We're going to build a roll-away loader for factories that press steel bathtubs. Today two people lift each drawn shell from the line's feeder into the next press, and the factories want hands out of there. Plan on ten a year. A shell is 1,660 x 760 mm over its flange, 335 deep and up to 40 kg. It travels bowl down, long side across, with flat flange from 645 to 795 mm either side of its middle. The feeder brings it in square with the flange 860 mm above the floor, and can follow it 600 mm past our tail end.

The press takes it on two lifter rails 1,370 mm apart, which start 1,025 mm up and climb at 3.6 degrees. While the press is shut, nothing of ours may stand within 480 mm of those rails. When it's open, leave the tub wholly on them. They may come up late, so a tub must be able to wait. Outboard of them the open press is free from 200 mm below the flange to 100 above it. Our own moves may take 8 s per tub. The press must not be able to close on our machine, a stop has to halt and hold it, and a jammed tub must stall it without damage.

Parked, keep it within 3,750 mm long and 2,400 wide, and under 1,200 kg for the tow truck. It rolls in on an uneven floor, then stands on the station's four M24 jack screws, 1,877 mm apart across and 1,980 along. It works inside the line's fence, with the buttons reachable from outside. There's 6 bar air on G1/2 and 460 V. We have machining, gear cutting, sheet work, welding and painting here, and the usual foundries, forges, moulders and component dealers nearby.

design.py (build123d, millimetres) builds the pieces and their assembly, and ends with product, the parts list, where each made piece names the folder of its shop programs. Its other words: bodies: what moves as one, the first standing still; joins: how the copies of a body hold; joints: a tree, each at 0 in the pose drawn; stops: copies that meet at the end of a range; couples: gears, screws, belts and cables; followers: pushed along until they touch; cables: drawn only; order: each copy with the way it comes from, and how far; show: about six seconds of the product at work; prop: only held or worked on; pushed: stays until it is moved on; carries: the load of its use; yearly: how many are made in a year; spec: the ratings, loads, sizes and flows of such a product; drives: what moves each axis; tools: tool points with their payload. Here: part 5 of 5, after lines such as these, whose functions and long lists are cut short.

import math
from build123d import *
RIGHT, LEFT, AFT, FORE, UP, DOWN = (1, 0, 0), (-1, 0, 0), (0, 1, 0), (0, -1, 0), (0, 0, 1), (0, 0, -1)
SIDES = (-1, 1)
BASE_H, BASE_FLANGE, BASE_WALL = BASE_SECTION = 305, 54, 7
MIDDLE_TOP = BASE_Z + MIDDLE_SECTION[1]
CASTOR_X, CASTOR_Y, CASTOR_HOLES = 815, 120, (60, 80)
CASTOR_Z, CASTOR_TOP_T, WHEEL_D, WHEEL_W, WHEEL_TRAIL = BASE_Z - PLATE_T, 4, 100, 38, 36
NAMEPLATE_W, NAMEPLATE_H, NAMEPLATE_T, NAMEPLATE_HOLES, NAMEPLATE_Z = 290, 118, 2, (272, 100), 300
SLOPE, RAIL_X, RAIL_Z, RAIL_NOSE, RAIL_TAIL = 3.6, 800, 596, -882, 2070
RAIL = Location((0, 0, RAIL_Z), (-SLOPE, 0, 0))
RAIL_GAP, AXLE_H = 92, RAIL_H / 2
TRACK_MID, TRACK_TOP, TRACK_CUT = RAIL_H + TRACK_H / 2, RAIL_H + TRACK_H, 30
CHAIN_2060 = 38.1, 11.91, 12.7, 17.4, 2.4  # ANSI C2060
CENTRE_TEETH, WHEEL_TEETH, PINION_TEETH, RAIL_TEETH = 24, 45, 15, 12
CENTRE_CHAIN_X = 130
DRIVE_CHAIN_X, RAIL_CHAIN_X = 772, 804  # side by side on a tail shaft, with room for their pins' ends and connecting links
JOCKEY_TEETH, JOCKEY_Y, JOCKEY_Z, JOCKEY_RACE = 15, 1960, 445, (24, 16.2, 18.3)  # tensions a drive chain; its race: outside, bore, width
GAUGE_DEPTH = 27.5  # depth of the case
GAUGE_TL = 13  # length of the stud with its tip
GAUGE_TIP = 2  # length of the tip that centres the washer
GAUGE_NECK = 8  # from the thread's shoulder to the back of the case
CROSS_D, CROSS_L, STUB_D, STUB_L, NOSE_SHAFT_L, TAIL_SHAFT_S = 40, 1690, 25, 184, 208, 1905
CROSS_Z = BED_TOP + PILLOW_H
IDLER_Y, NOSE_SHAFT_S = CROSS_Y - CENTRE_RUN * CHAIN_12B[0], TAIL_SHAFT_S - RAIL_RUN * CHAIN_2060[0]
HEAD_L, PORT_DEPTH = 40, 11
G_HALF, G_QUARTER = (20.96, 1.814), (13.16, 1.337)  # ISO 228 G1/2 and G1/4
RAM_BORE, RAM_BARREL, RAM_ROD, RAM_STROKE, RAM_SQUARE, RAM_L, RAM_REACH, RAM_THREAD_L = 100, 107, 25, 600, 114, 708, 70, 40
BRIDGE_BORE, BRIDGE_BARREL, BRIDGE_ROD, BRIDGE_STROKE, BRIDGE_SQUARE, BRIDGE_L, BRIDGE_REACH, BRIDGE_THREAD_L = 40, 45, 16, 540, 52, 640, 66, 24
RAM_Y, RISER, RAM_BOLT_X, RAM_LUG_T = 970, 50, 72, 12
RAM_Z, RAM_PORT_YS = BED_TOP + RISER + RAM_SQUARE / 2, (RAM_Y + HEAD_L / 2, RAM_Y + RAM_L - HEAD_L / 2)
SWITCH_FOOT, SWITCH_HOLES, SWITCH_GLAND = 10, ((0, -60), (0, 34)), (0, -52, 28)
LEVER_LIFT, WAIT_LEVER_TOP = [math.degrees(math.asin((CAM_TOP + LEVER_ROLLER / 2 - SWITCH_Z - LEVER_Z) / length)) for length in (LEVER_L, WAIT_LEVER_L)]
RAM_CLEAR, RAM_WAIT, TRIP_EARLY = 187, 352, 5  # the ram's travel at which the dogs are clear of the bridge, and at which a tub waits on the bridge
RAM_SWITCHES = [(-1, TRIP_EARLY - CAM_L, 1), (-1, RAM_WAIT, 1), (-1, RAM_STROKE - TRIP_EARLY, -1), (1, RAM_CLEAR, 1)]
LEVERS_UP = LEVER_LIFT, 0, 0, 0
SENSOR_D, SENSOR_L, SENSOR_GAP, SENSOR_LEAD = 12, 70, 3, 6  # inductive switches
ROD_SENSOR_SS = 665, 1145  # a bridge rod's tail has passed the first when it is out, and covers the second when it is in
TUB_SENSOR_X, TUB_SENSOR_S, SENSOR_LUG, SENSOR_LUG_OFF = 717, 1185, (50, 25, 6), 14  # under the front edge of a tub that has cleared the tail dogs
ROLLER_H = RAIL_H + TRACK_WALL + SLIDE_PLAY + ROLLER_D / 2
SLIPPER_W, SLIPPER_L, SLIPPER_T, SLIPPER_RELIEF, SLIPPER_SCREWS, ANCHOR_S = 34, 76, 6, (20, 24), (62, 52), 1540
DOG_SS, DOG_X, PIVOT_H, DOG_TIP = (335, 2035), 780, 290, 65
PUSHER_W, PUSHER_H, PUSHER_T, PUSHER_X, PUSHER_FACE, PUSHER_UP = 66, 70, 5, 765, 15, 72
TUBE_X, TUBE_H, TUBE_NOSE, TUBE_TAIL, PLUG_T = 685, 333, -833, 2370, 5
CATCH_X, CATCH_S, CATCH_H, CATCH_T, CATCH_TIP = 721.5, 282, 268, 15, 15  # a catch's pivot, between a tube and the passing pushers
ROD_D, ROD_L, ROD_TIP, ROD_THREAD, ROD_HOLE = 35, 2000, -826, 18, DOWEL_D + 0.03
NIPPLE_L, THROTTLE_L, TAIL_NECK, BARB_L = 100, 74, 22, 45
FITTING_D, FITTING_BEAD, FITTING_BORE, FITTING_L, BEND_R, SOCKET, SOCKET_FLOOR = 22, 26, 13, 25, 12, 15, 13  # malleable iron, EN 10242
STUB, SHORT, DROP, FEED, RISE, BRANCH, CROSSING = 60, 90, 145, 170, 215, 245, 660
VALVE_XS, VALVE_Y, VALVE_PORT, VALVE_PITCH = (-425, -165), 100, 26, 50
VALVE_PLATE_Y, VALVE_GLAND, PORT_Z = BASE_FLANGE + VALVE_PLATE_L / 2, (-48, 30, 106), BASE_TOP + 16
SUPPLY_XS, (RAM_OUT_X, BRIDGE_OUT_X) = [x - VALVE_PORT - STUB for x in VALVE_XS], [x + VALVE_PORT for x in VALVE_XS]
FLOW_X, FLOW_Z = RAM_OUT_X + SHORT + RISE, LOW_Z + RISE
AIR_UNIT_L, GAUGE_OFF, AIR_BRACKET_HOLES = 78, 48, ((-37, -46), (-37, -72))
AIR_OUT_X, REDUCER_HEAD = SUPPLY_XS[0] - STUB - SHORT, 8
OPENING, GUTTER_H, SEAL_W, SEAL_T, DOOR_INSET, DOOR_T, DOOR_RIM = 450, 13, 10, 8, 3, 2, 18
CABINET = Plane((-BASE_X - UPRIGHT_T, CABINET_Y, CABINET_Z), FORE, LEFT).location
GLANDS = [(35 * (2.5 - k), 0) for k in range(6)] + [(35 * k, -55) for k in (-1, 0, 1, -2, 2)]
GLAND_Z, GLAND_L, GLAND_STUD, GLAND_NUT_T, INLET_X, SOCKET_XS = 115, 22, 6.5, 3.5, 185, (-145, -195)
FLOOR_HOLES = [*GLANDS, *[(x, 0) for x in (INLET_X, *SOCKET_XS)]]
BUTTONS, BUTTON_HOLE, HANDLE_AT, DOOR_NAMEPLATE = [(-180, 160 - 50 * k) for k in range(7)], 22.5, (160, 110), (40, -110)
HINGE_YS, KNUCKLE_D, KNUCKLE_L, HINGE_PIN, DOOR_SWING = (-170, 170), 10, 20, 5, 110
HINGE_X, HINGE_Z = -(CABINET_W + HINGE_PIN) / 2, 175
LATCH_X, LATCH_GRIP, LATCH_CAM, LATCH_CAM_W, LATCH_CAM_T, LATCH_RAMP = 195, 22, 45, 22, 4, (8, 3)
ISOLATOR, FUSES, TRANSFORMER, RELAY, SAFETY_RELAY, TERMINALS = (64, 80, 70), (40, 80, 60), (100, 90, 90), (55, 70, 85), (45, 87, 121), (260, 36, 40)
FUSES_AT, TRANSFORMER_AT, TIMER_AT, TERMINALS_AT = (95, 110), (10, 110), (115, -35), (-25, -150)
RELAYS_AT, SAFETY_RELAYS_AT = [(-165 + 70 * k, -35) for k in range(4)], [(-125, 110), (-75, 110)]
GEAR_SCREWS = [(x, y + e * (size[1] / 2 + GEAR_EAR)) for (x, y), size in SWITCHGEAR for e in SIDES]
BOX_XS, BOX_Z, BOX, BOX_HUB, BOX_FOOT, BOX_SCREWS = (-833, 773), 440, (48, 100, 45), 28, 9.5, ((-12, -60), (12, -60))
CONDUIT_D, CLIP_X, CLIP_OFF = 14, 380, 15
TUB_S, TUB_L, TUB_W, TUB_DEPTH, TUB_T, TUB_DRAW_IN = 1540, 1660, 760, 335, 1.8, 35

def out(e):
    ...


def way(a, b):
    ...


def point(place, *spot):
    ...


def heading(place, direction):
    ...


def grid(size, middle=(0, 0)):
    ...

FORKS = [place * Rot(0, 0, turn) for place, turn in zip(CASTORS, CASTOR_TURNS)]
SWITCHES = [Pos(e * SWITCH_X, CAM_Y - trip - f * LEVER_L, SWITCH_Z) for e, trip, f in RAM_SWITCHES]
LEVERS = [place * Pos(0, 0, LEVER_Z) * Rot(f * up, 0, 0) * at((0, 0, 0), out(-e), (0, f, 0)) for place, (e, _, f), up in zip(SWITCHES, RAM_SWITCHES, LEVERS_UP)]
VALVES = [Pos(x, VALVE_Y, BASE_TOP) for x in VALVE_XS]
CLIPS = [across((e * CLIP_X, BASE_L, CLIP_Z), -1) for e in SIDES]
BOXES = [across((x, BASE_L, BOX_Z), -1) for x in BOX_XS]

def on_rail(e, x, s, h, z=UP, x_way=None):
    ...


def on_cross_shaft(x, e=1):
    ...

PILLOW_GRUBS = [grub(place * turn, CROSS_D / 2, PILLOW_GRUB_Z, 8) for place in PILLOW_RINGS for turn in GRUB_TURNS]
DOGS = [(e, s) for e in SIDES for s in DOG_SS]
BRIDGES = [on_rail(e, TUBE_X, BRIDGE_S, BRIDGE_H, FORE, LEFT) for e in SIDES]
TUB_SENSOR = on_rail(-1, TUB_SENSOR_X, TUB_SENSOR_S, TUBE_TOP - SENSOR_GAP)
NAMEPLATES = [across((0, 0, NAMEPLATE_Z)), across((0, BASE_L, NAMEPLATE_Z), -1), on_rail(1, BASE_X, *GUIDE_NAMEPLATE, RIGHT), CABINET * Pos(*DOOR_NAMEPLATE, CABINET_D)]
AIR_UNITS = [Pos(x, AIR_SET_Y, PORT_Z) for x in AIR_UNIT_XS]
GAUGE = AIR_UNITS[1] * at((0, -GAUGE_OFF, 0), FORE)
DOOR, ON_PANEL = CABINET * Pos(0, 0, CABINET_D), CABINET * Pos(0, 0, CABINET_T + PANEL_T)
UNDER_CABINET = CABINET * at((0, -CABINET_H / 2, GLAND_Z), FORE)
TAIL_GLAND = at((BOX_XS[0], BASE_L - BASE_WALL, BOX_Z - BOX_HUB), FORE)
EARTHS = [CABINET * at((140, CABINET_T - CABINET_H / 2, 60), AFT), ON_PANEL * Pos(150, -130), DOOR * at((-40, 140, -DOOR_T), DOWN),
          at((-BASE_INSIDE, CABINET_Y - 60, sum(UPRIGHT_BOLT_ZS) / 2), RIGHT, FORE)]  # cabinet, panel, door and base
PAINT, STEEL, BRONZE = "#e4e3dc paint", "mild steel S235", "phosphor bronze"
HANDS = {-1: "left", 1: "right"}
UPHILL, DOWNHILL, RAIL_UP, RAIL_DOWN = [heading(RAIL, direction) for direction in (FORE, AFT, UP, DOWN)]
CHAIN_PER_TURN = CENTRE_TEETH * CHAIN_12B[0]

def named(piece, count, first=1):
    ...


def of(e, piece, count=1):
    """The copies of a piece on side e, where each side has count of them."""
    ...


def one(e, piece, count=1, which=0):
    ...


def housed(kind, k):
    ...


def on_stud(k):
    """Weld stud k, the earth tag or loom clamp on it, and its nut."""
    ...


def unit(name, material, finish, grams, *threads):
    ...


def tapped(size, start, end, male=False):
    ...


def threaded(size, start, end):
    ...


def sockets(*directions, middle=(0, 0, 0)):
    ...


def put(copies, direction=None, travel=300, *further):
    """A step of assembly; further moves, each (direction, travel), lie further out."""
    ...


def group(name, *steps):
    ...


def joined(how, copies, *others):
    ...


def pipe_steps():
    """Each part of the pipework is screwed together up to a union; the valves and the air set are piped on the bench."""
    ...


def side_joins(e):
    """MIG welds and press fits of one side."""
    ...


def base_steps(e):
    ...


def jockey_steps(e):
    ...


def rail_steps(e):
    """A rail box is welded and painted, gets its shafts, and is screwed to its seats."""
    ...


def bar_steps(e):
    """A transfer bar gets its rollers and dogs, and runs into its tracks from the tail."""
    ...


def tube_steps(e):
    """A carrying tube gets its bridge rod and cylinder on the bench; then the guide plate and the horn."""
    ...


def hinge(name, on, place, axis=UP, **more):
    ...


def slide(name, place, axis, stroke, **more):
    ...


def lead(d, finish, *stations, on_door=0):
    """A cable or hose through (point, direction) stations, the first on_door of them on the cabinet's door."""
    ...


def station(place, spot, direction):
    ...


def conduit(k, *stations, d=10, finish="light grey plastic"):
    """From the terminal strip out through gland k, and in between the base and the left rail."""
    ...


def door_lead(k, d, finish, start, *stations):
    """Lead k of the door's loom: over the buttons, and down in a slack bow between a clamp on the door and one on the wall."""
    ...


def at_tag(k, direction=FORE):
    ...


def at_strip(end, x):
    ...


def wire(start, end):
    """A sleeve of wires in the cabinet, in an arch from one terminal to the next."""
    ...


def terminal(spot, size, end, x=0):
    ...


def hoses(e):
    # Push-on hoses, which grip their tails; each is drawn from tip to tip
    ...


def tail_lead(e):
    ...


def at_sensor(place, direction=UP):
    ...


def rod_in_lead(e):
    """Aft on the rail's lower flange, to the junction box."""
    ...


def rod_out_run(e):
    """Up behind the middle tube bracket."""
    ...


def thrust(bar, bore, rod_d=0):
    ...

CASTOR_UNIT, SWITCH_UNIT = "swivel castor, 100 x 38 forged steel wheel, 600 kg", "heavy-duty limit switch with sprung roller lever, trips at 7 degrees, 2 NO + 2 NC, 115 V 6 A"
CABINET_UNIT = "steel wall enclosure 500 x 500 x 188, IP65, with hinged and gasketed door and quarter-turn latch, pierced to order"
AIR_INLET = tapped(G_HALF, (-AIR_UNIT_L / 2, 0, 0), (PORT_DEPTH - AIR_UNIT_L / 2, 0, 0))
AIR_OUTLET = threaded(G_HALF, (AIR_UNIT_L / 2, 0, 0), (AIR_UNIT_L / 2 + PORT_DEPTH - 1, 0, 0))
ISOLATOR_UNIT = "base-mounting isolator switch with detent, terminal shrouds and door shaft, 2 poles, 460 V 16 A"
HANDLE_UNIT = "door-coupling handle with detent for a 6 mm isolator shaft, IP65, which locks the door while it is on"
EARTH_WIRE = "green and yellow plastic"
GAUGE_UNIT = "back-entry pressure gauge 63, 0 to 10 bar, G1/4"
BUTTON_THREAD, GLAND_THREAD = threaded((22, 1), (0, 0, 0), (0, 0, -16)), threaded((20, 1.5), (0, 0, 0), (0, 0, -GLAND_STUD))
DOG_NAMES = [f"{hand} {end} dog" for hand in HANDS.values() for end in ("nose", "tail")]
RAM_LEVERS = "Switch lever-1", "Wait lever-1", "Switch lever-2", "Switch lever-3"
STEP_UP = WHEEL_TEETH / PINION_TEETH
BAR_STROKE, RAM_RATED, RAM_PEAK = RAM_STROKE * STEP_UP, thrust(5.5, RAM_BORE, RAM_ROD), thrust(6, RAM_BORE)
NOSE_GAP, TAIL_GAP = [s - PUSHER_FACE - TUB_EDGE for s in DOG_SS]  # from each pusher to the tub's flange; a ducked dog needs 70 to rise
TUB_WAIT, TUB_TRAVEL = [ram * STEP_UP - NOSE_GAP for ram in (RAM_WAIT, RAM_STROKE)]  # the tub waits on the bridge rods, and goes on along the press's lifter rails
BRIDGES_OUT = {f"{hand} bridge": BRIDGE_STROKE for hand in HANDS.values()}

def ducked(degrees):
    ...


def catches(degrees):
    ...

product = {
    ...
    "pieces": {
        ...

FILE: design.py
        "Flow control": unit("soft-start flow control valve, metering out, and in below 3.5 bar, with a release button for trapped air, on an elbow, G1/2 to Rp3/8", "brass", PAINT, 600,
                             threaded(G_HALF, (0, 0, 0), (0, 0, 1 - PORT_DEPTH)), *sockets(RIGHT, middle=(-FLOW_X, 0, FLOW_Z - RAM_Z - RAM_SQUARE / 2))),
        "Nipple": unit("barrel nipple G1/4 x 100", "steel", PAINT, 70, threaded(G_QUARTER, (0, 0, 14), (0, 0, 0)), threaded(G_QUARTER, (0, 0, NIPPLE_L - 14), (0, 0, NIPPLE_L))),
        "Throttle": unit("soft-start flow control valve G1/4, metering out, and in below 3.5 bar, with a release for trapped air", "brass", PAINT, 330,
                         tapped(G_QUARTER, (0, 0, 0), (0, 0, PORT_DEPTH)), tapped(G_QUARTER, (0, 0, THROTTLE_L), (0, 0, THROTTLE_L - PORT_DEPTH))),
        "Hose tail": unit("swivel elbow G1/4 with a tail for push-on hose", "brass", PAINT, 80, threaded(G_QUARTER, (0, 0, TAIL_NECK), (0, 0, TAIL_NECK + PORT_DEPTH - 1))),
        "Elbow": unit("malleable iron elbow Rp3/8, EN 10242 A1", "cast iron", PAINT, 65, *sockets(UP, RIGHT)),
        "Tee": unit("malleable iron tee Rp3/8, EN 10242 B1", "cast iron", PAINT, 95, *sockets(UP, RIGHT, LEFT)),
        "Union": unit("malleable iron union Rp3/8, taper seat, EN 10242 U11", "cast iron", PAINT, 160, *sockets(UP, DOWN)),
        "Hose elbow": unit("elbow Rp3/8 with a tail for push-on hose", "brass", PAINT, 90, *sockets(RIGHT)),
        "Reducer": unit("reducing bush R1/2 to Rp3/8, EN 10242 N4", "steel", PAINT, 30, *sockets(UP),
                        threaded(G_HALF, (0, 0, FITTING_L - REDUCER_HEAD), (0, 0, FITTING_L - REDUCER_HEAD + 1 - PORT_DEPTH))),
        "Lubricator": unit("air line lubricator G1/2, 10 bar", "aluminium", "light grey paint", 800, AIR_INLET, tapped(G_HALF, (AIR_UNIT_L / 2, 0, 0), (AIR_UNIT_L / 2 - PORT_DEPTH, 0, 0))),
        "Regulator": unit("air pressure regulator G1/2, 0.5 to 10 bar, with wall bracket", "aluminium", "light grey paint", 850, AIR_INLET, AIR_OUTLET,
                          tapped(G_QUARTER, (0, -GAUGE_OFF, 0), (0, GAUGE_TL + 1 - GAUGE_OFF, 0))),
        "Gauge stem": unit(GAUGE_UNIT, "brass", "brass", 32, threaded(G_QUARTER, (0, 0, 0), (0, 0, GAUGE_TIP - GAUGE_TL))),
        "Gauge case": unit(GAUGE_UNIT, STEEL, "black paint", 77),
        "Gauge dial": unit(GAUGE_UNIT, "aluminium", "white paint", 3.8),
        "Gauge pointer": unit(GAUGE_UNIT, "aluminium", "black paint", 0.37),
        "Air filter": unit("air line filter G1/2, 10 bar, with drain", "aluminium", "light grey paint", 700, AIR_INLET, AIR_OUTLET),
        "Air cock": unit("venting shut-off cock G1/2, 16 bar", "brass", "light grey paint", 450, AIR_INLET, AIR_OUTLET),
        "Limit switch": unit(SWITCH_UNIT, "zinc", "grey paint", 620),
        "Switch lever": unit(SWITCH_UNIT, "steel", "steel", 100),
        "Wait lever": unit(SWITCH_UNIT, "steel", "steel", 125),
        "Tub switch": unit("heavy-duty limit switch with adjustable ski lever, 1 NO + 1 NC, 115 V 6 A", "zinc", "light grey paint", 470),
        "Proximity switch": unit("inductive proximity switch M12 x 1, flush, range 4, NO or NC, 2 wires, 115 V 0.2 A", "brass", "nickel", 40,
                                 threaded((SENSOR_D, 1), (0, 0, 10 - SENSOR_L), (0, 0, 0))),
        "Junction box": unit("cast junction box with six hubs and terminals", "aluminium", "light grey paint", 350),
        "Cabinet shell": unit(CABINET_UNIT, "steel", PAINT, 7500),
        "Door": unit(CABINET_UNIT, "steel", PAINT, 4300, *[tapped((3, 0.5), (x, y, 0), (x, y, -DOOR_T)) for x, y in grid(NAMEPLATE_HOLES, DOOR_NAMEPLATE)]),
        "Door seal": unit(CABINET_UNIT, "foam", "black rubber", 40),
        "Cable gland": unit("cable gland M20 x 1.5", "brass", "nickel", 40, GLAND_THREAD),
        "Gland nut": unit("gland lock nut M20 x 1.5", "brass", "nickel", 6, tapped((20, 1.5), (0, 0, -GLAND_NUT_T / 2), (0, 0, GLAND_NUT_T / 2))),
        "Mains inlet": unit("keyed power inlet, 2 poles and earth, 460 V 10 A, M20", "brass", "nickel", 80, GLAND_THREAD),
        "Press socket": unit("keyed panel socket, 8 poles and earth, 250 V 6 A, M20", "brass", "nickel", 60, GLAND_THREAD),
        "Line socket": unit("keyed panel socket, 18 poles and earth, 150 V 6 A, M20", "brass", "nickel", 60, GLAND_THREAD),
        "Fuse holder": unit("finger-safe fuse holder, 2 poles, 600 V, with 1 A slow fuses", "bakelite", "black plastic", 130),
        "Isolator": unit(ISOLATOR_UNIT, "bakelite", "black plastic", 300),
        "Isolator shaft": unit(ISOLATOR_UNIT, "steel", "zinc steel", 85),
        "Earth tag": unit("crimped earth tag for M6", "copper", "tin", 3),
        "Loom clamp": unit("rubber-lined cable clamp, 16 mm, for M6", "steel", "zinc steel", 9),
        "Conduit clip": unit("one-hole conduit strap, 14 mm", "steel", PAINT, 8),
        "Transformer": unit("control transformer 460 V to 115 V, 150 VA, with 1.6 A secondary fuse", "steel", "dark grey paint", 3000),
        "Relay": unit("control relay, 115 V coil, 4 contacts 10 A", "bakelite", "black plastic", 450),
        "Safety relay": unit("two-channel safety relay with cross-fault monitoring, 115 V, 3 forcibly guided contacts 6 A", "PC", "yellow plastic", 380),
        "Timer": unit("timing relay, 115 V, 0.2 to 10 s", "bakelite", "black plastic", 500),
        "Terminal strip": unit("terminal strip, 36 ways and earth bar, 600 V 20 A", "bakelite", "black plastic", 400),
        "Push button": unit("push button head 22 mm", "zinc", "black plastic", 40, BUTTON_THREAD),
        "Stop button": unit("emergency stop head 22 mm, latching", "zinc", "#c0281e plastic", 60, BUTTON_THREAD),
        "Legend plate": unit("legend plate for a 22 mm push button", "aluminium", "aluminium", 4),
        "Contact block": unit("contact block with ring nut, 2 contacts, 115 V 6 A", "bakelite", "black plastic", 60, tapped((22, 1), (0, 0, 0), (0, 0, 15))),
        "Handle plate": unit(HANDLE_UNIT, "zinc", "grey paint", 130, threaded((22, 1), (0, 0, 0), (0, 0, -12))),
        "Handle lever": unit(HANDLE_UNIT, "zinc", "grey paint", 160),
        "Handle nut": unit("panel nut M22 x 1", "steel", "zinc steel", 14, tapped((22, 1), (0, 0, 0), (0, 0, 6))),
        "Latch housing": unit(CABINET_UNIT, "zinc", "chrome", 50),
        "Latch cam": unit(CABINET_UNIT, "steel", "zinc steel", 50),
        "Tub": {**unit("drawn steel bathtub shell, the workpiece", "steel DC01", "steel", 28000), "prop": True},
    },
    "bodies": {
        "frame": ["Nose member-1"],
        "ram": ["Main piston-1", "Ram nut-1", "Crosshead-1", "Shoe-1", *named("Trip cam", 2), *named("Shoe screw", 2),
                *named("Centre attachment", 4), *named("Crosshead screw", 4)],
        "cross shaft": ["Cross shaft-1", *named("Cross key", 4), *named("Centre sprocket", 2), *named("Chain wheel", 2), *named("Cross set screw", 4), *named("Pillow inner ring", 4),
                        *named("Pillow set screw", 8)],
        **{f"{hand} idler": of(e, "Idler wheel") for e, hand in HANDS.items()},
        **{f"{hand} jockey": of(e, "Jockey wheel") for e, hand in HANDS.items()},
        **{f"{hand} tail shaft": [one(e, "Tail shaft"), one(e, "Stub key"), one(e, "Pinion"), one(e, "Pinion set screw"), one(e, "Rail sprocket", 2, 1), one(e, "Sprocket set screw", 2, 1),
                                  *of(e, "Flange inner ring", 2), *of(e, "Insert set screw", 4)] for e, hand in HANDS.items()},
        **{f"{hand} nose shaft": [one(e, "Nose shaft"), one(e, "Rail sprocket", 2), one(e, "Sprocket set screw", 2),
                                  *of(e, "Take up race", 2), *of(e, "Collar set screw", 2)] for e, hand in HANDS.items()},
        **{f"{hand} bar": [one(e, "Transfer bar"), one(e, "Anchor block"),
                           *[copy for piece in ("Roller block", "Rail attachment", "Pivot screw", "Pivot nut") for copy in of(e, piece, 2)],
                           *[copy for piece in ("Cam follower", "Slipper", "Anchor screw", "Dog cheek", "Thrust washer") for copy in of(e, piece, 4)],
                           *of(e, "Slipper washer", 8), *of(e, "Slipper screw", 8)] for e, hand in HANDS.items()},
        **{name: [f"Pawl-{k}", f"Pivot bush-{k}", f"Pusher-{k}"] for k, name in enumerate(DOG_NAMES, 1)},
        **{f"{hand} catch": [one(e, "Catch")] for e, hand in HANDS.items()},
        **{f"{hand} bridge": [one(e, piece) for piece in ("Bridge rod", "Rider", "Rider bolt", "Bridge piston", "Driver", "Dowel", "Driver nut")] for e, hand in HANDS.items()},
        **{f"lever {k}": [lever] for k, lever in enumerate(RAM_LEVERS, 1)},
        **{f"swivel {k}": [f"Castor fork-{k}"] for k in range(1, 5)},
        **{f"wheel {k}": [f"Castor wheel-{k}"] for k in range(1, 5)},
        "door": ["Door-1", "Door seal-1", "Latch housing-1", "Handle nut-1", "Handle plate-1", "Stop button-1", *named("Legend plate", len(BUTTONS)),
                 *named("Push button", len(BUTTONS) - 1), *named("Contact block", len(BUTTONS)), *on_stud(3), *on_stud(5), "Nameplate-4", *named("Nameplate screw", 4, 13)],
        "latch": ["Latch cam-1"],
        "handle": ["Handle lever-1"],
        "isolator": ["Isolator shaft-1"],
        "gauge": ["Gauge pointer-1"],
        "tub": ["Tub-1"],
    },
    # Screws, set screws and roller studs without a lock nut or jam nut are set in thread-locking compound, pipe threads in sealant; neither is listed
    "joins": [
        *side_joins(-1), *side_joins(1),
        *joined("weld", "Bed-1", "Nose member-1", "Middle member-1", "Tail member-1", "Draw lug-1"), *joined("weld", "Valve plate-1", "Nose member-1"),
        *joined("weld", "Sensor lug-1", "Nose tube-1"),
        *[[f"Weld stud-{k}", f"{host}-1", "weld"] for k, host in enumerate(("Cabinet shell", "Relay panel", "Door", "Cabinet member", "Door", "Cabinet shell"), 1)],
    ],
    # Settings that nuts clamp stand as drawn: take-ups 80 mm, jockeys 40, idler 22, pillow blocks 8, slippers 6; cock, knobs and buttons are one with their units
    "joints": [
        slide("ram", Pos(0, RAM_Y, RAM_Z), FORE, RAM_STROKE),
        hinge("cross shaft", "frame", on_cross_shaft(0)),
        *[hinge(f"{hand} idler", "frame", Pos(e * CENTRE_CHAIN_X, IDLER_Y, CROSS_Z), RIGHT) for e, hand in HANDS.items()],
        *[hinge(f"{hand} jockey", "frame", Pos(e * DRIVE_CHAIN_X, JOCKEY_Y, JOCKEY_Z), RIGHT) for e, hand in HANDS.items()],
        *[hinge(f"{hand} {end} shaft", "frame", on_rail(e, RAIL_X, s, AXLE_H), RIGHT) for e, hand in HANDS.items() for end, s in (("tail", TAIL_SHAFT_S), ("nose", NOSE_SHAFT_S))],
        *[slide(f"{hand} bar", on_rail(e, RAIL_X, ANCHOR_S, ROLLER_H), UPHILL, BAR_STROKE) for e, hand in HANDS.items()],
        *[hinge(name, f"{HANDS[e]} bar", on_rail(e, DOG_X, s, PIVOT_H), RIGHT, range=[0, DOG_TIP]) for name, (e, s) in zip(DOG_NAMES, DOGS)],
        *[hinge(f"{hand} catch", "frame", on_rail(e, CATCH_X, CATCH_S, CATCH_H), RIGHT, range=[0, CATCH_TIP]) for e, hand in HANDS.items()],
        *[slide(f"{hand} bridge", place, UPHILL, BRIDGE_STROKE) for hand, place in zip(HANDS.values(), BRIDGES)],
        *[hinge(f"lever {k}", "frame", Pos(place.position), out(f), range=[-up, LEVER_LIFT - up]) for k, (place, (_, _, f), up) in enumerate(zip(LEVERS, RAM_SWITCHES, LEVERS_UP), 1)],
        *[hinge(f"swivel {k}", "frame", place) for k, place in enumerate(FORKS, 1)],
        *[hinge(f"wheel {k}", f"swivel {k}", place * Pos(WHEEL_TRAIL, 0, WHEEL_D / 2 - CASTOR_Z), AFT) for k, place in enumerate(FORKS, 1)],
        hinge("door", "frame", CABINET * Pos(HINGE_X, 0, HINGE_Z), FORE, range=[0, DOOR_SWING], after={"latch": 90}, holds_by=["Latch cam-1", "Cabinet shell-1"]),
        hinge("latch", "door", DOOR * Pos(LATCH_X, 0), DOWN, range=[0, 90], holds_by=["Latch housing-1", "Latch cam-1"]),
        hinge("handle", "door", DOOR * Pos(*HANDLE_AT), DOWN, range=[0, 90], holds_by=["Handle plate-1", "Handle lever-1"]),
        hinge("isolator", "frame", ON_PANEL * Pos(*HANDLE_AT), DOWN, range=[0, 90], holds_by=["Isolator-1", "Isolator shaft-1"]),
        hinge("gauge", "frame", GAUGE * Pos(0, 0, GAUGE_NECK + GAUGE_DEPTH), DOWN, range=[0, 270], holds_by="load"),
        # The tub only lies on the tubes and rods; between pushes the slope and the ducking dogs ask friction of 0.08, and the catches stop it if it slides back
        slide("tub", RAIL * Pos(0, TUB_S, TUBE_H), UPHILL, TUB_TRAVEL, loose=True, after={**ducked(DOG_TIP), **catches(CATCH_TIP), **BRIDGES_OUT}),
    ],
    "stops": [stop for k, name in enumerate(DOG_NAMES, 1) for stop in (
        {"joint": name, "at": 0, "between": [f"Pawl-{k}", f"Transfer bar-{(k + 1) // 2}"]},
        {"joint": name, "at": DOG_TIP, "between": [f"Pusher-{k}", f"Dog cheek-{2 * k - 1}"]})] + [
        {"joint": f"{hand} catch", "at": turn, "between": [one(e, "Catch"), one(e, "Inner track")]} for e, hand in HANDS.items() for turn in (0, CATCH_TIP)],

    "couples": [
        {"follows": "cross shaft", "drive": "ram", "between": ["Centre sprocket-1", "Centre attachment-1"], "belt": "Centre chain-1",
         "ratio": 360 / CHAIN_PER_TURN},  # the crosshead is a link of both centre chains
        *[couple for e, hand in HANDS.items() for couple in (
            {"follows": f"{hand} idler", "drive": "cross shaft", "between": [one(e, "Idler wheel"), one(e, "Centre sprocket")], "belt": one(e, "Centre chain")},
            {"follows": f"{hand} tail shaft", "drive": "cross shaft", "between": [one(e, "Pinion"), one(e, "Chain wheel")], "belt": one(e, "Drive chain"), "ratio": STEP_UP},
            {"follows": f"{hand} jockey", "drive": f"{hand} tail shaft", "between": [one(e, "Jockey wheel"), one(e, "Pinion")], "belt": one(e, "Drive chain"), "crossed": True},
            {"follows": f"{hand} nose shaft", "drive": f"{hand} tail shaft", "between": of(e, "Rail sprocket", 2), "belt": one(e, "Rail chain")},
            {"follows": f"{hand} bar", "drive": f"{hand} tail shaft", "between": [one(e, "Rail attachment", 2), one(e, "Rail sprocket", 2, 1)], "belt": one(e, "Rail chain"),
             "ratio": RAIL_TEETH * CHAIN_2060[0] / 360})],  # each bar is a link of its rail chain
    ],
    "followers": [
        *[{"joint": f"lever {k}", "between": [lever, one(e, "Trip cam")], "toward": -1} for k, (lever, (e, _, _)) in enumerate(zip(RAM_LEVERS, RAM_SWITCHES), 1)],
        {"joint": "isolator", "between": ["Isolator shaft-1", "Handle lever-1"], "pushed": True},
    ],
    # Rated: drawing in at 5.5 bar. Peak: pushing out at 6 bar. The flow controls set the speeds, which the cylinders' cushions can stop.
    # A vented cylinder has no air to meter out, so each flow control also throttles the air that comes in until its side is under pressure
    "drives": [
        {"joint": "ram", "by": ["Main cylinder-1", "Main piston-1"], "rated": RAM_RATED, "peak": RAM_PEAK, "speed": 250},
        *[{"joint": f"{hand} bridge", "by": [one(e, "Bridge cylinder"), one(e, "Bridge piston")], "rated": thrust(5.5, BRIDGE_BORE, BRIDGE_ROD), "peak": thrust(6, BRIDGE_BORE), "speed": 400}
          for e, hand in HANDS.items()],
    ],
    "tools": [
        *[{"on": one(e, "Transfer bar"), "at": point(RAIL, e * PUSHER_X, DOG_SS[0] - PUSHER_FACE, PIVOT_H + PUSHER_UP), "payload_kg": 40} for e in SIDES],
        *[{"on": one(e, "Bridge rod"), "at": point(RAIL, e * TUBE_X, ROD_TIP, TUBE_H), "payload_kg": 20} for e in SIDES],
    ],
    "carries": [{"on": named(tube, 2), "newtons": 800} for tube in ("Nose tube", "Tail tube")] + [{"on": named(arm, 2), "newtons": 400} for arm in ("Bridge rod", "Horn")],
    # Supplies: shop air at the cock, regulated to 5.5 bar; 460 V 0.4 A at the mains inlet, through isolator and fuses to the transformer, which gives 115 V 1.3 A.
    # The 460 V stays on the panel, and the door opens only with the isolator off. The door's buttons are stop, then reset, cycle and four that inch ram and rods.
    # The line socket brings start and reset from the line's desk, two channels each from its stop buttons and from the fence's gate, and calls the feeder.
    # Safety relay 1 takes the stop buttons and the gate. It cuts all valve coils: the closed centres trap the air, which halts the ram within about 40 mm. A leak lets it creep: holding it needs the brakes, which aren't in here yet.
    # Safety relay 2 frees the press: each channel is a contact of "ram home" with one rod in.
    # Its two outputs and the press's "open" and "lifter rails up" contacts go through the press socket.
    # Relay 1 holds the cycle on. Relay 2 changes over the ram valve's coils (gland 1), relay 3 the bridge valve's (gland 2); on the way home, "bars clear" draws the rods in.
    # Relay 4 lets the ram start when the press is open, both rods are out, a tub is seated and the entry is clear; "wait" halts it until the lifter rails are up.
    # The timer drops relay 1 if a move isn't answered.
    # Inputs: ram out (gland 3), wait (gland 4), ram home (gland 5), entry clear and rods in (gland 6 and the junction boxes), rods out (glands 7 and 8),
    # tub seated (gland 10), bars clear (gland 11).
    # Earth: from the inlet to the cabinet's stud and the strip's bar, and on to studs on panel, door and base (gland 9), and by a core to each valve and switch.
    "cables": [
        *hoses(-1), *hoses(1),
        conduit(0, ((-790, 285, 472), (1, -0.2, -0.3)), ((-650, 205, 478), (1, -0.7, 0.6)), station(VALVES[0], VALVE_GLAND, RIGHT)),
        conduit(1, ((-770, 328, 480), (1, 0, -0.2)), ((-560, 315, 458), (1, -0.2, 0)), ((-390, 235, 505), (1, -0.7, 0.4)), station(VALVES[1], VALVE_GLAND, RIGHT)),
        conduit(2, ((-770, 355, 480), (1, -0.2, -0.2)), ((-560, 285, 385), (1, -0.2, -0.2)), ((-280, 250, 363), RIGHT), station(SWITCHES[2], SWITCH_GLAND, AFT)),
        conduit(3, ((-770, 398, 480), (1, 0, -0.2)), ((-560, 405, 385), (1, 0, -0.2)), ((-280, 412, 363), RIGHT), station(SWITCHES[1], SWITCH_GLAND, AFT)),
        conduit(4, ((-760, 432, 478), (1, 0, -0.3)), ((-560, 440, 350), (1, 0, -0.3)), ((-320, 450, 325), RIGHT),
                ((-242, 530, 325), AFT), ((-242, 700, 325), AFT), ((-228, 790, 362), (0.6, 1, 0.2)), station(SWITCHES[0], SWITCH_GLAND, AFT)),
        conduit(5, ((-790, 475, 485), (1, 0.2, 0)), ((-690, 600, 350), (0, 1, -1)), ((-680, 800, MIDDLE_TOP + 9), AFT), ((-680, 1880, MIDDLE_TOP + 9), AFT),
                ((-765, 1975, 290), (-1, 0, 1)), ((-830, 1990, 375), (-0.2, 0.4, 1)),
                station(TAIL_GLAND, (0, 0, GLAND_L + 2), DOWN), station(TAIL_GLAND, (0, 0, -BASE_WALL), DOWN)),
        conduit(6, ((-820, 415, 508), (1, 0, 0.3)), ((-750, 470, 512), (1, 1.5, 0)), *rod_out_run(-1), d=SENSOR_LEAD),
        conduit(7, ((-790, 372, 462), (1, -0.4, -0.6)), ((-660, 130, 300), (1, -1.5, -0.5)), ((-500, 20, 270), RIGHT), ((600, 20, 270), RIGHT),
                ((675, 150, 290), AFT), ((TUBE_X, 520, 400), (0, 1, 1)), *rod_out_run(1), d=SENSOR_LEAD),
        conduit(8, ((-820, 335, 435), DOWN), ((-868, 322, 378), (-1, 0, -1.2)), at_tag(3, AFT), d=6, finish=EARTH_WIRE),
        conduit(9, ((-825, 450, 506), (1, 0, 0.3)), ((-760, 510, 508), (1, 1.5, 0)), *[station(RAIL, (-TUBE_X, ROD_SENSOR_SS[0] + 25, h), UP) for h in (0, TRACK_MID)],
                *[station(RAIL, (-x, s, TRACK_TOP + 4), AFT) for x, s in ((TUBE_X, ROD_SENSOR_SS[0] + 65), (TUB_SENSOR_X, 800), (TUB_SENSOR_X, TUB_SENSOR_S - 50))], at_sensor(TUB_SENSOR), d=SENSOR_LEAD),
        conduit(10, ((-790, 305, 462), (1, -0.4, -0.6)), ((-650, 120, 325), (1, -1.5, -0.5)), ((-500, 20, 282), RIGHT), ((195, 20, 282), RIGHT),
                ((242, 90, 315), AFT), ((242, 470, 325), AFT), ((228, 550, 362), (-0.6, 1, 0.2)), station(SWITCHES[3], SWITCH_GLAND, AFT)),
        lead(CONDUIT_D, PAINT, station(BOXES[0], (-BOX[0] / 2 - 8, -BOX_HUB, 16), LEFT), *[station(clip, (0, -CLIP_OFF, CONDUIT_D / 2 + 0.1), LEFT) for clip in CLIPS],
             station(BOXES[1], (BOX[0] / 2 + 8, -BOX_HUB, 16), LEFT)),
        tail_lead(-1), tail_lead(1), rod_in_lead(-1), rod_in_lead(1),
        lead(6, "black rubber", station(UNDER_CABINET, (INLET_X, 0, -GLAND_STUD), DOWN), station(ON_PANEL, (INLET_X, 30, 90), AFT), station(ON_PANEL, terminal(HANDLE_AT, ISOLATOR, -1, 20), DOWN)),
        *[lead(8, "light grey plastic", station(UNDER_CABINET, (x, 0, -GLAND_STUD), DOWN), at_strip(-1, way_x)) for x, way_x in zip(SOCKET_XS, (-100, -120))],
        lead(3, EARTH_WIRE, station(UNDER_CABINET, (INLET_X - 6, 0, -GLAND_STUD), DOWN), station(EARTHS[0], (10, -60, 25), (-1, 0, -1)), at_tag(0, AFT)),
        lead(3, EARTH_WIRE, at_tag(0), station(EARTHS[0], (0, -45, 45), UP), at_strip(-1, 120)),
        lead(3, EARTH_WIRE, at_tag(1), station(EARTHS[1], (-15, -45, 40), UP), at_strip(1, 120)),
        door_lead(7, 3, EARTH_WIRE, [at_tag(2)], station(ON_PANEL, (-185, -165, 95), RIGHT), at_strip(1, -100)),
        wire(terminal(HANDLE_AT, ISOLATOR, 1, 0), terminal(FUSES_AT, FUSES, 1, 10)),
        wire(terminal(FUSES_AT, FUSES, -1, -10), terminal(TRANSFORMER_AT, TRANSFORMER, -1, 40)),
        wire(terminal(TRANSFORMER_AT, TRANSFORMER, -1, 0), terminal(TERMINALS_AT, TERMINALS, 1, 40)),
        *[wire(terminal(spot, RELAY, -1, 10), terminal(TERMINALS_AT, TERMINALS, 1, 60 * (k - 2))) for k, spot in enumerate((*RELAYS_AT, TIMER_AT))],
        *[wire(terminal(spot, SAFETY_RELAY, -1), terminal(TERMINALS_AT, TERMINALS, 1, 60 * k - 85)) for k, spot in enumerate(SAFETY_RELAYS_AT)],
        *[door_lead(k, 4, "red plastic", [station(DOOR, (x + 16, y, -35), RIGHT), station(DOOR, (x + 60 + 5 * k, y + 25, -35), AFT)],
                    station(ON_PANEL, (-20 * k - 25, -195, 85), (1, 0, -0.4)), at_strip(-1, 40 - 20 * k)) for k, (x, y) in enumerate(BUTTONS)],
    ],
    "order": [
        put("Nose member-1"), put(["Cabinet member-1", "Side member-1"], UP), put("Middle member-1", AFT, 1200), put("Bed-1", AFT, 2200), put("Tail member-1", AFT),
        put([*named("Cylinder riser", 2), "Draw lug-1"], UP), *base_steps(-1), *base_steps(1), put("Valve plate-1", UP),
        *[put(copy, RIGHT, 100, (UP, 600)) for copy in on_stud(4)], put(f"Cable gland-{len(GLANDS) + 1}", FORE, 60, (UP, 600)),
        *[put([f"Castor top-{k}", f"Castor fork-{k}", f"Castor wheel-{k}"], DOWN) for k in range(1, 5)],
        *[put(named("Castor bolt", 16)[k::4], DOWN, 14, (way((0, 0), spot), 80), (DOWN, 200)) for k, spot in enumerate(grid(CASTOR_HOLES))],
        group("idler", put("Idler foot-1"), put(named("Idler cheek", 2), UP), put("Idler axle-1", UP),
              *[step for e in SIDES for step in (put([one(e, "Idler wheel"), one(e, "Idler race")], out(e)), put(one(e, "Axle washer"), out(e)), put(one(e, "Axle bolt"), out(e)))],
              put("Draw rod-1", FORE), put("Draw nut-2", FORE)),
        put("@idler", AFT, 100, (UP, 600)), put("Draw nut-1", FORE, 30, (RIGHT, 60), (AFT, 50), (UP, 600)), put(named("Idler washer", 4), UP, 600), put(named("Idler bolt", 4), UP, 600),
        group("cross shaft", put("Cross shaft-1"), *[step for e, inner, outer in ((-1, 2, 1), (1, 3, 4)) for step in (
            put(housed("Pillow", inner), out(e), 900), put(one(e, "Cross key"), UP), put(one(e, "Centre sprocket"), out(e), 900),
            put(f"Cross key-{3 + (e > 0)}", UP), put(one(e, "Chain wheel"), out(e)), put(housed("Pillow", outer), out(e)))],
              put(named("Cross set screw", 4), UP), *[put(f"Pillow set screw-{k}", heading(place, UP)) for k, place in enumerate(PILLOW_GRUBS, 1)]),
        put("@cross shaft", UP, 600), put(named("Pillow washer", 8), UP, 600), put(named("Pillow bolt", 8), UP, 600),
        put(named("Pillow nut", 8), DOWN, 40, (FORE, 40), (DOWN, 300)),
        group("crosshead", put("Crosshead-1"), *[put(one(e, "Trip cam"), out(e)) for e in SIDES]),
        group("ram", put(["Main cylinder-1", "Main piston-1"]), put("Ram nut-1", FORE), put("@crosshead", FORE), put("Shoe-1", DOWN), put(named("Shoe screw", 2), UP),
              put(named("Centre attachment", 4), UP), put(named("Crosshead screw", 4), UP)),
        put("@ram", UP, 600), put(named("Cylinder screw", 4), UP, 600), put(named("Flow control", 2), UP, 600),
        *pipe_steps(), *jockey_steps(-1), *jockey_steps(1),
        put(named("Conduit clip", 2), AFT), put(named("Clip screw", 2), AFT),
        *rail_steps(-1), *rail_steps(1), *bar_steps(-1), *bar_steps(1), *tube_steps(-1), *tube_steps(1),
        *[put([f"Limit switch-{k}", lever], UP, 900) for k, lever in enumerate(RAM_LEVERS, 1)], put(named("Switch screw", 8), UP, 900),
        put(named("Tub switch", 2), DOWNHILL), put(named("Switch screw", 4, 9), RAIL_UP),
        put(named("Junction box", 2), AFT, 600), put(named("Box screw", 4), AFT, 600),
        put(named("Upright", 2), LEFT), put(named("Upright bolt", 4), LEFT), put(named("Upright nut", 4), RIGHT, 80, (DOWN, 400)),
        group("cabinet", put("Cabinet shell-1"), *[put(copy, UP, 100, (LEFT, 300)) for copy in on_stud(1)], *[put(copy, FORE, 100, (LEFT, 300)) for copy in on_stud(6)],
              put([*named("Cable gland", len(GLANDS)), "Mains inlet-1", "Press socket-1", "Line socket-1"], DOWN), put(named("Gland nut", len(FLOOR_HOLES)), UP, 50, (LEFT, 300))),
        group("panel", put("Relay panel-1"), *[put(copy, LEFT) for copy in on_stud(2)], put(["Isolator-1", "Isolator shaft-1"], LEFT),
              put(["Fuse holder-1", "Transformer-1", *named("Safety relay", 2), *named("Relay", len(RELAYS_AT)), "Timer-1", "Terminal strip-1"], LEFT),
              put(named("Panel screw", len(GEAR_SCREWS)), LEFT)),
        put("@cabinet", LEFT), put("@panel", LEFT), put(named("Cabinet bolt", 4), LEFT),
        group("door", put(["Door-1", "Door seal-1", "Latch housing-1", "Latch cam-1"]), *[put(copy, RIGHT) for copy in on_stud(3) + on_stud(5)], put(named("Legend plate", len(BUTTONS)), LEFT),
              put([*named("Push button", len(BUTTONS) - 1), "Stop button-1"], LEFT), put(["Handle plate-1", "Handle lever-1"], LEFT),
              put([*named("Contact block", len(BUTTONS)), "Handle nut-1"], RIGHT)),
        put("@door", LEFT),
        *[step for k, place in enumerate(NAMEPLATES, 1) for step in (put(f"Nameplate-{k}", heading(place, UP), 1000), put(named("Nameplate screw", 4, 4 * k - 3), heading(place, UP), 1000))],
        put("Tub-1", RAIL_UP, 700),
    ],
    "show": [
        {"move": {"handle": 90, "gauge": 150}, "seconds": 0.4},
        {"move": {"ram": TAIL_GAP / STEP_UP, **catches(CATCH_TIP)}, "seconds": 0.2},
        {"move": {"ram": RAM_STROKE, "tub": BAR_STROKE - TAIL_GAP}, "seconds": 1.5},
        {"move": catches(0), "seconds": 0.1},
        {"move": {"ram": RAM_STROKE / 2}, "seconds": 0.6, "steady": True},
        {"move": ducked(DOG_TIP), "seconds": 0.1},
        {"move": {"ram": 0}, "seconds": 0.6, "steady": True},
        {"move": {**ducked(0), **BRIDGES_OUT}, "seconds": 0.9},
        {"move": {"ram": (BAR_STROKE - TAIL_GAP + NOSE_GAP) / STEP_UP}, "seconds": 0.2},
        {"move": {"ram": RAM_WAIT, "tub": TUB_WAIT}, "seconds": 1.5},
    ],
    "spec": {
        "grams": 1060000,
        "volts": 460,
        "mates": [["Air cock-1", "G1/2"], ["Foot-1", "M24"]],
        "work": [{"drive": "ram", "by": "fluid", "out": "left bar", "travel": BAR_STROKE, "newtons": 400, "rated": RAM_RATED}],
        "loads": [{"on": "Pusher-2", "newtons": RAM_PEAK / STEP_UP, "way": DOWNHILL}],  # a jammed tub stalls the ram against one dog
        "flows": [{"of": "air", "bar": 6, "in": point(AIR_UNITS[3], 0, 0, 0), "out": [x + STUB / 2, VALVE_Y, PORT_Z], "bore": 10} for x in SUPPLY_XS],
    },
}
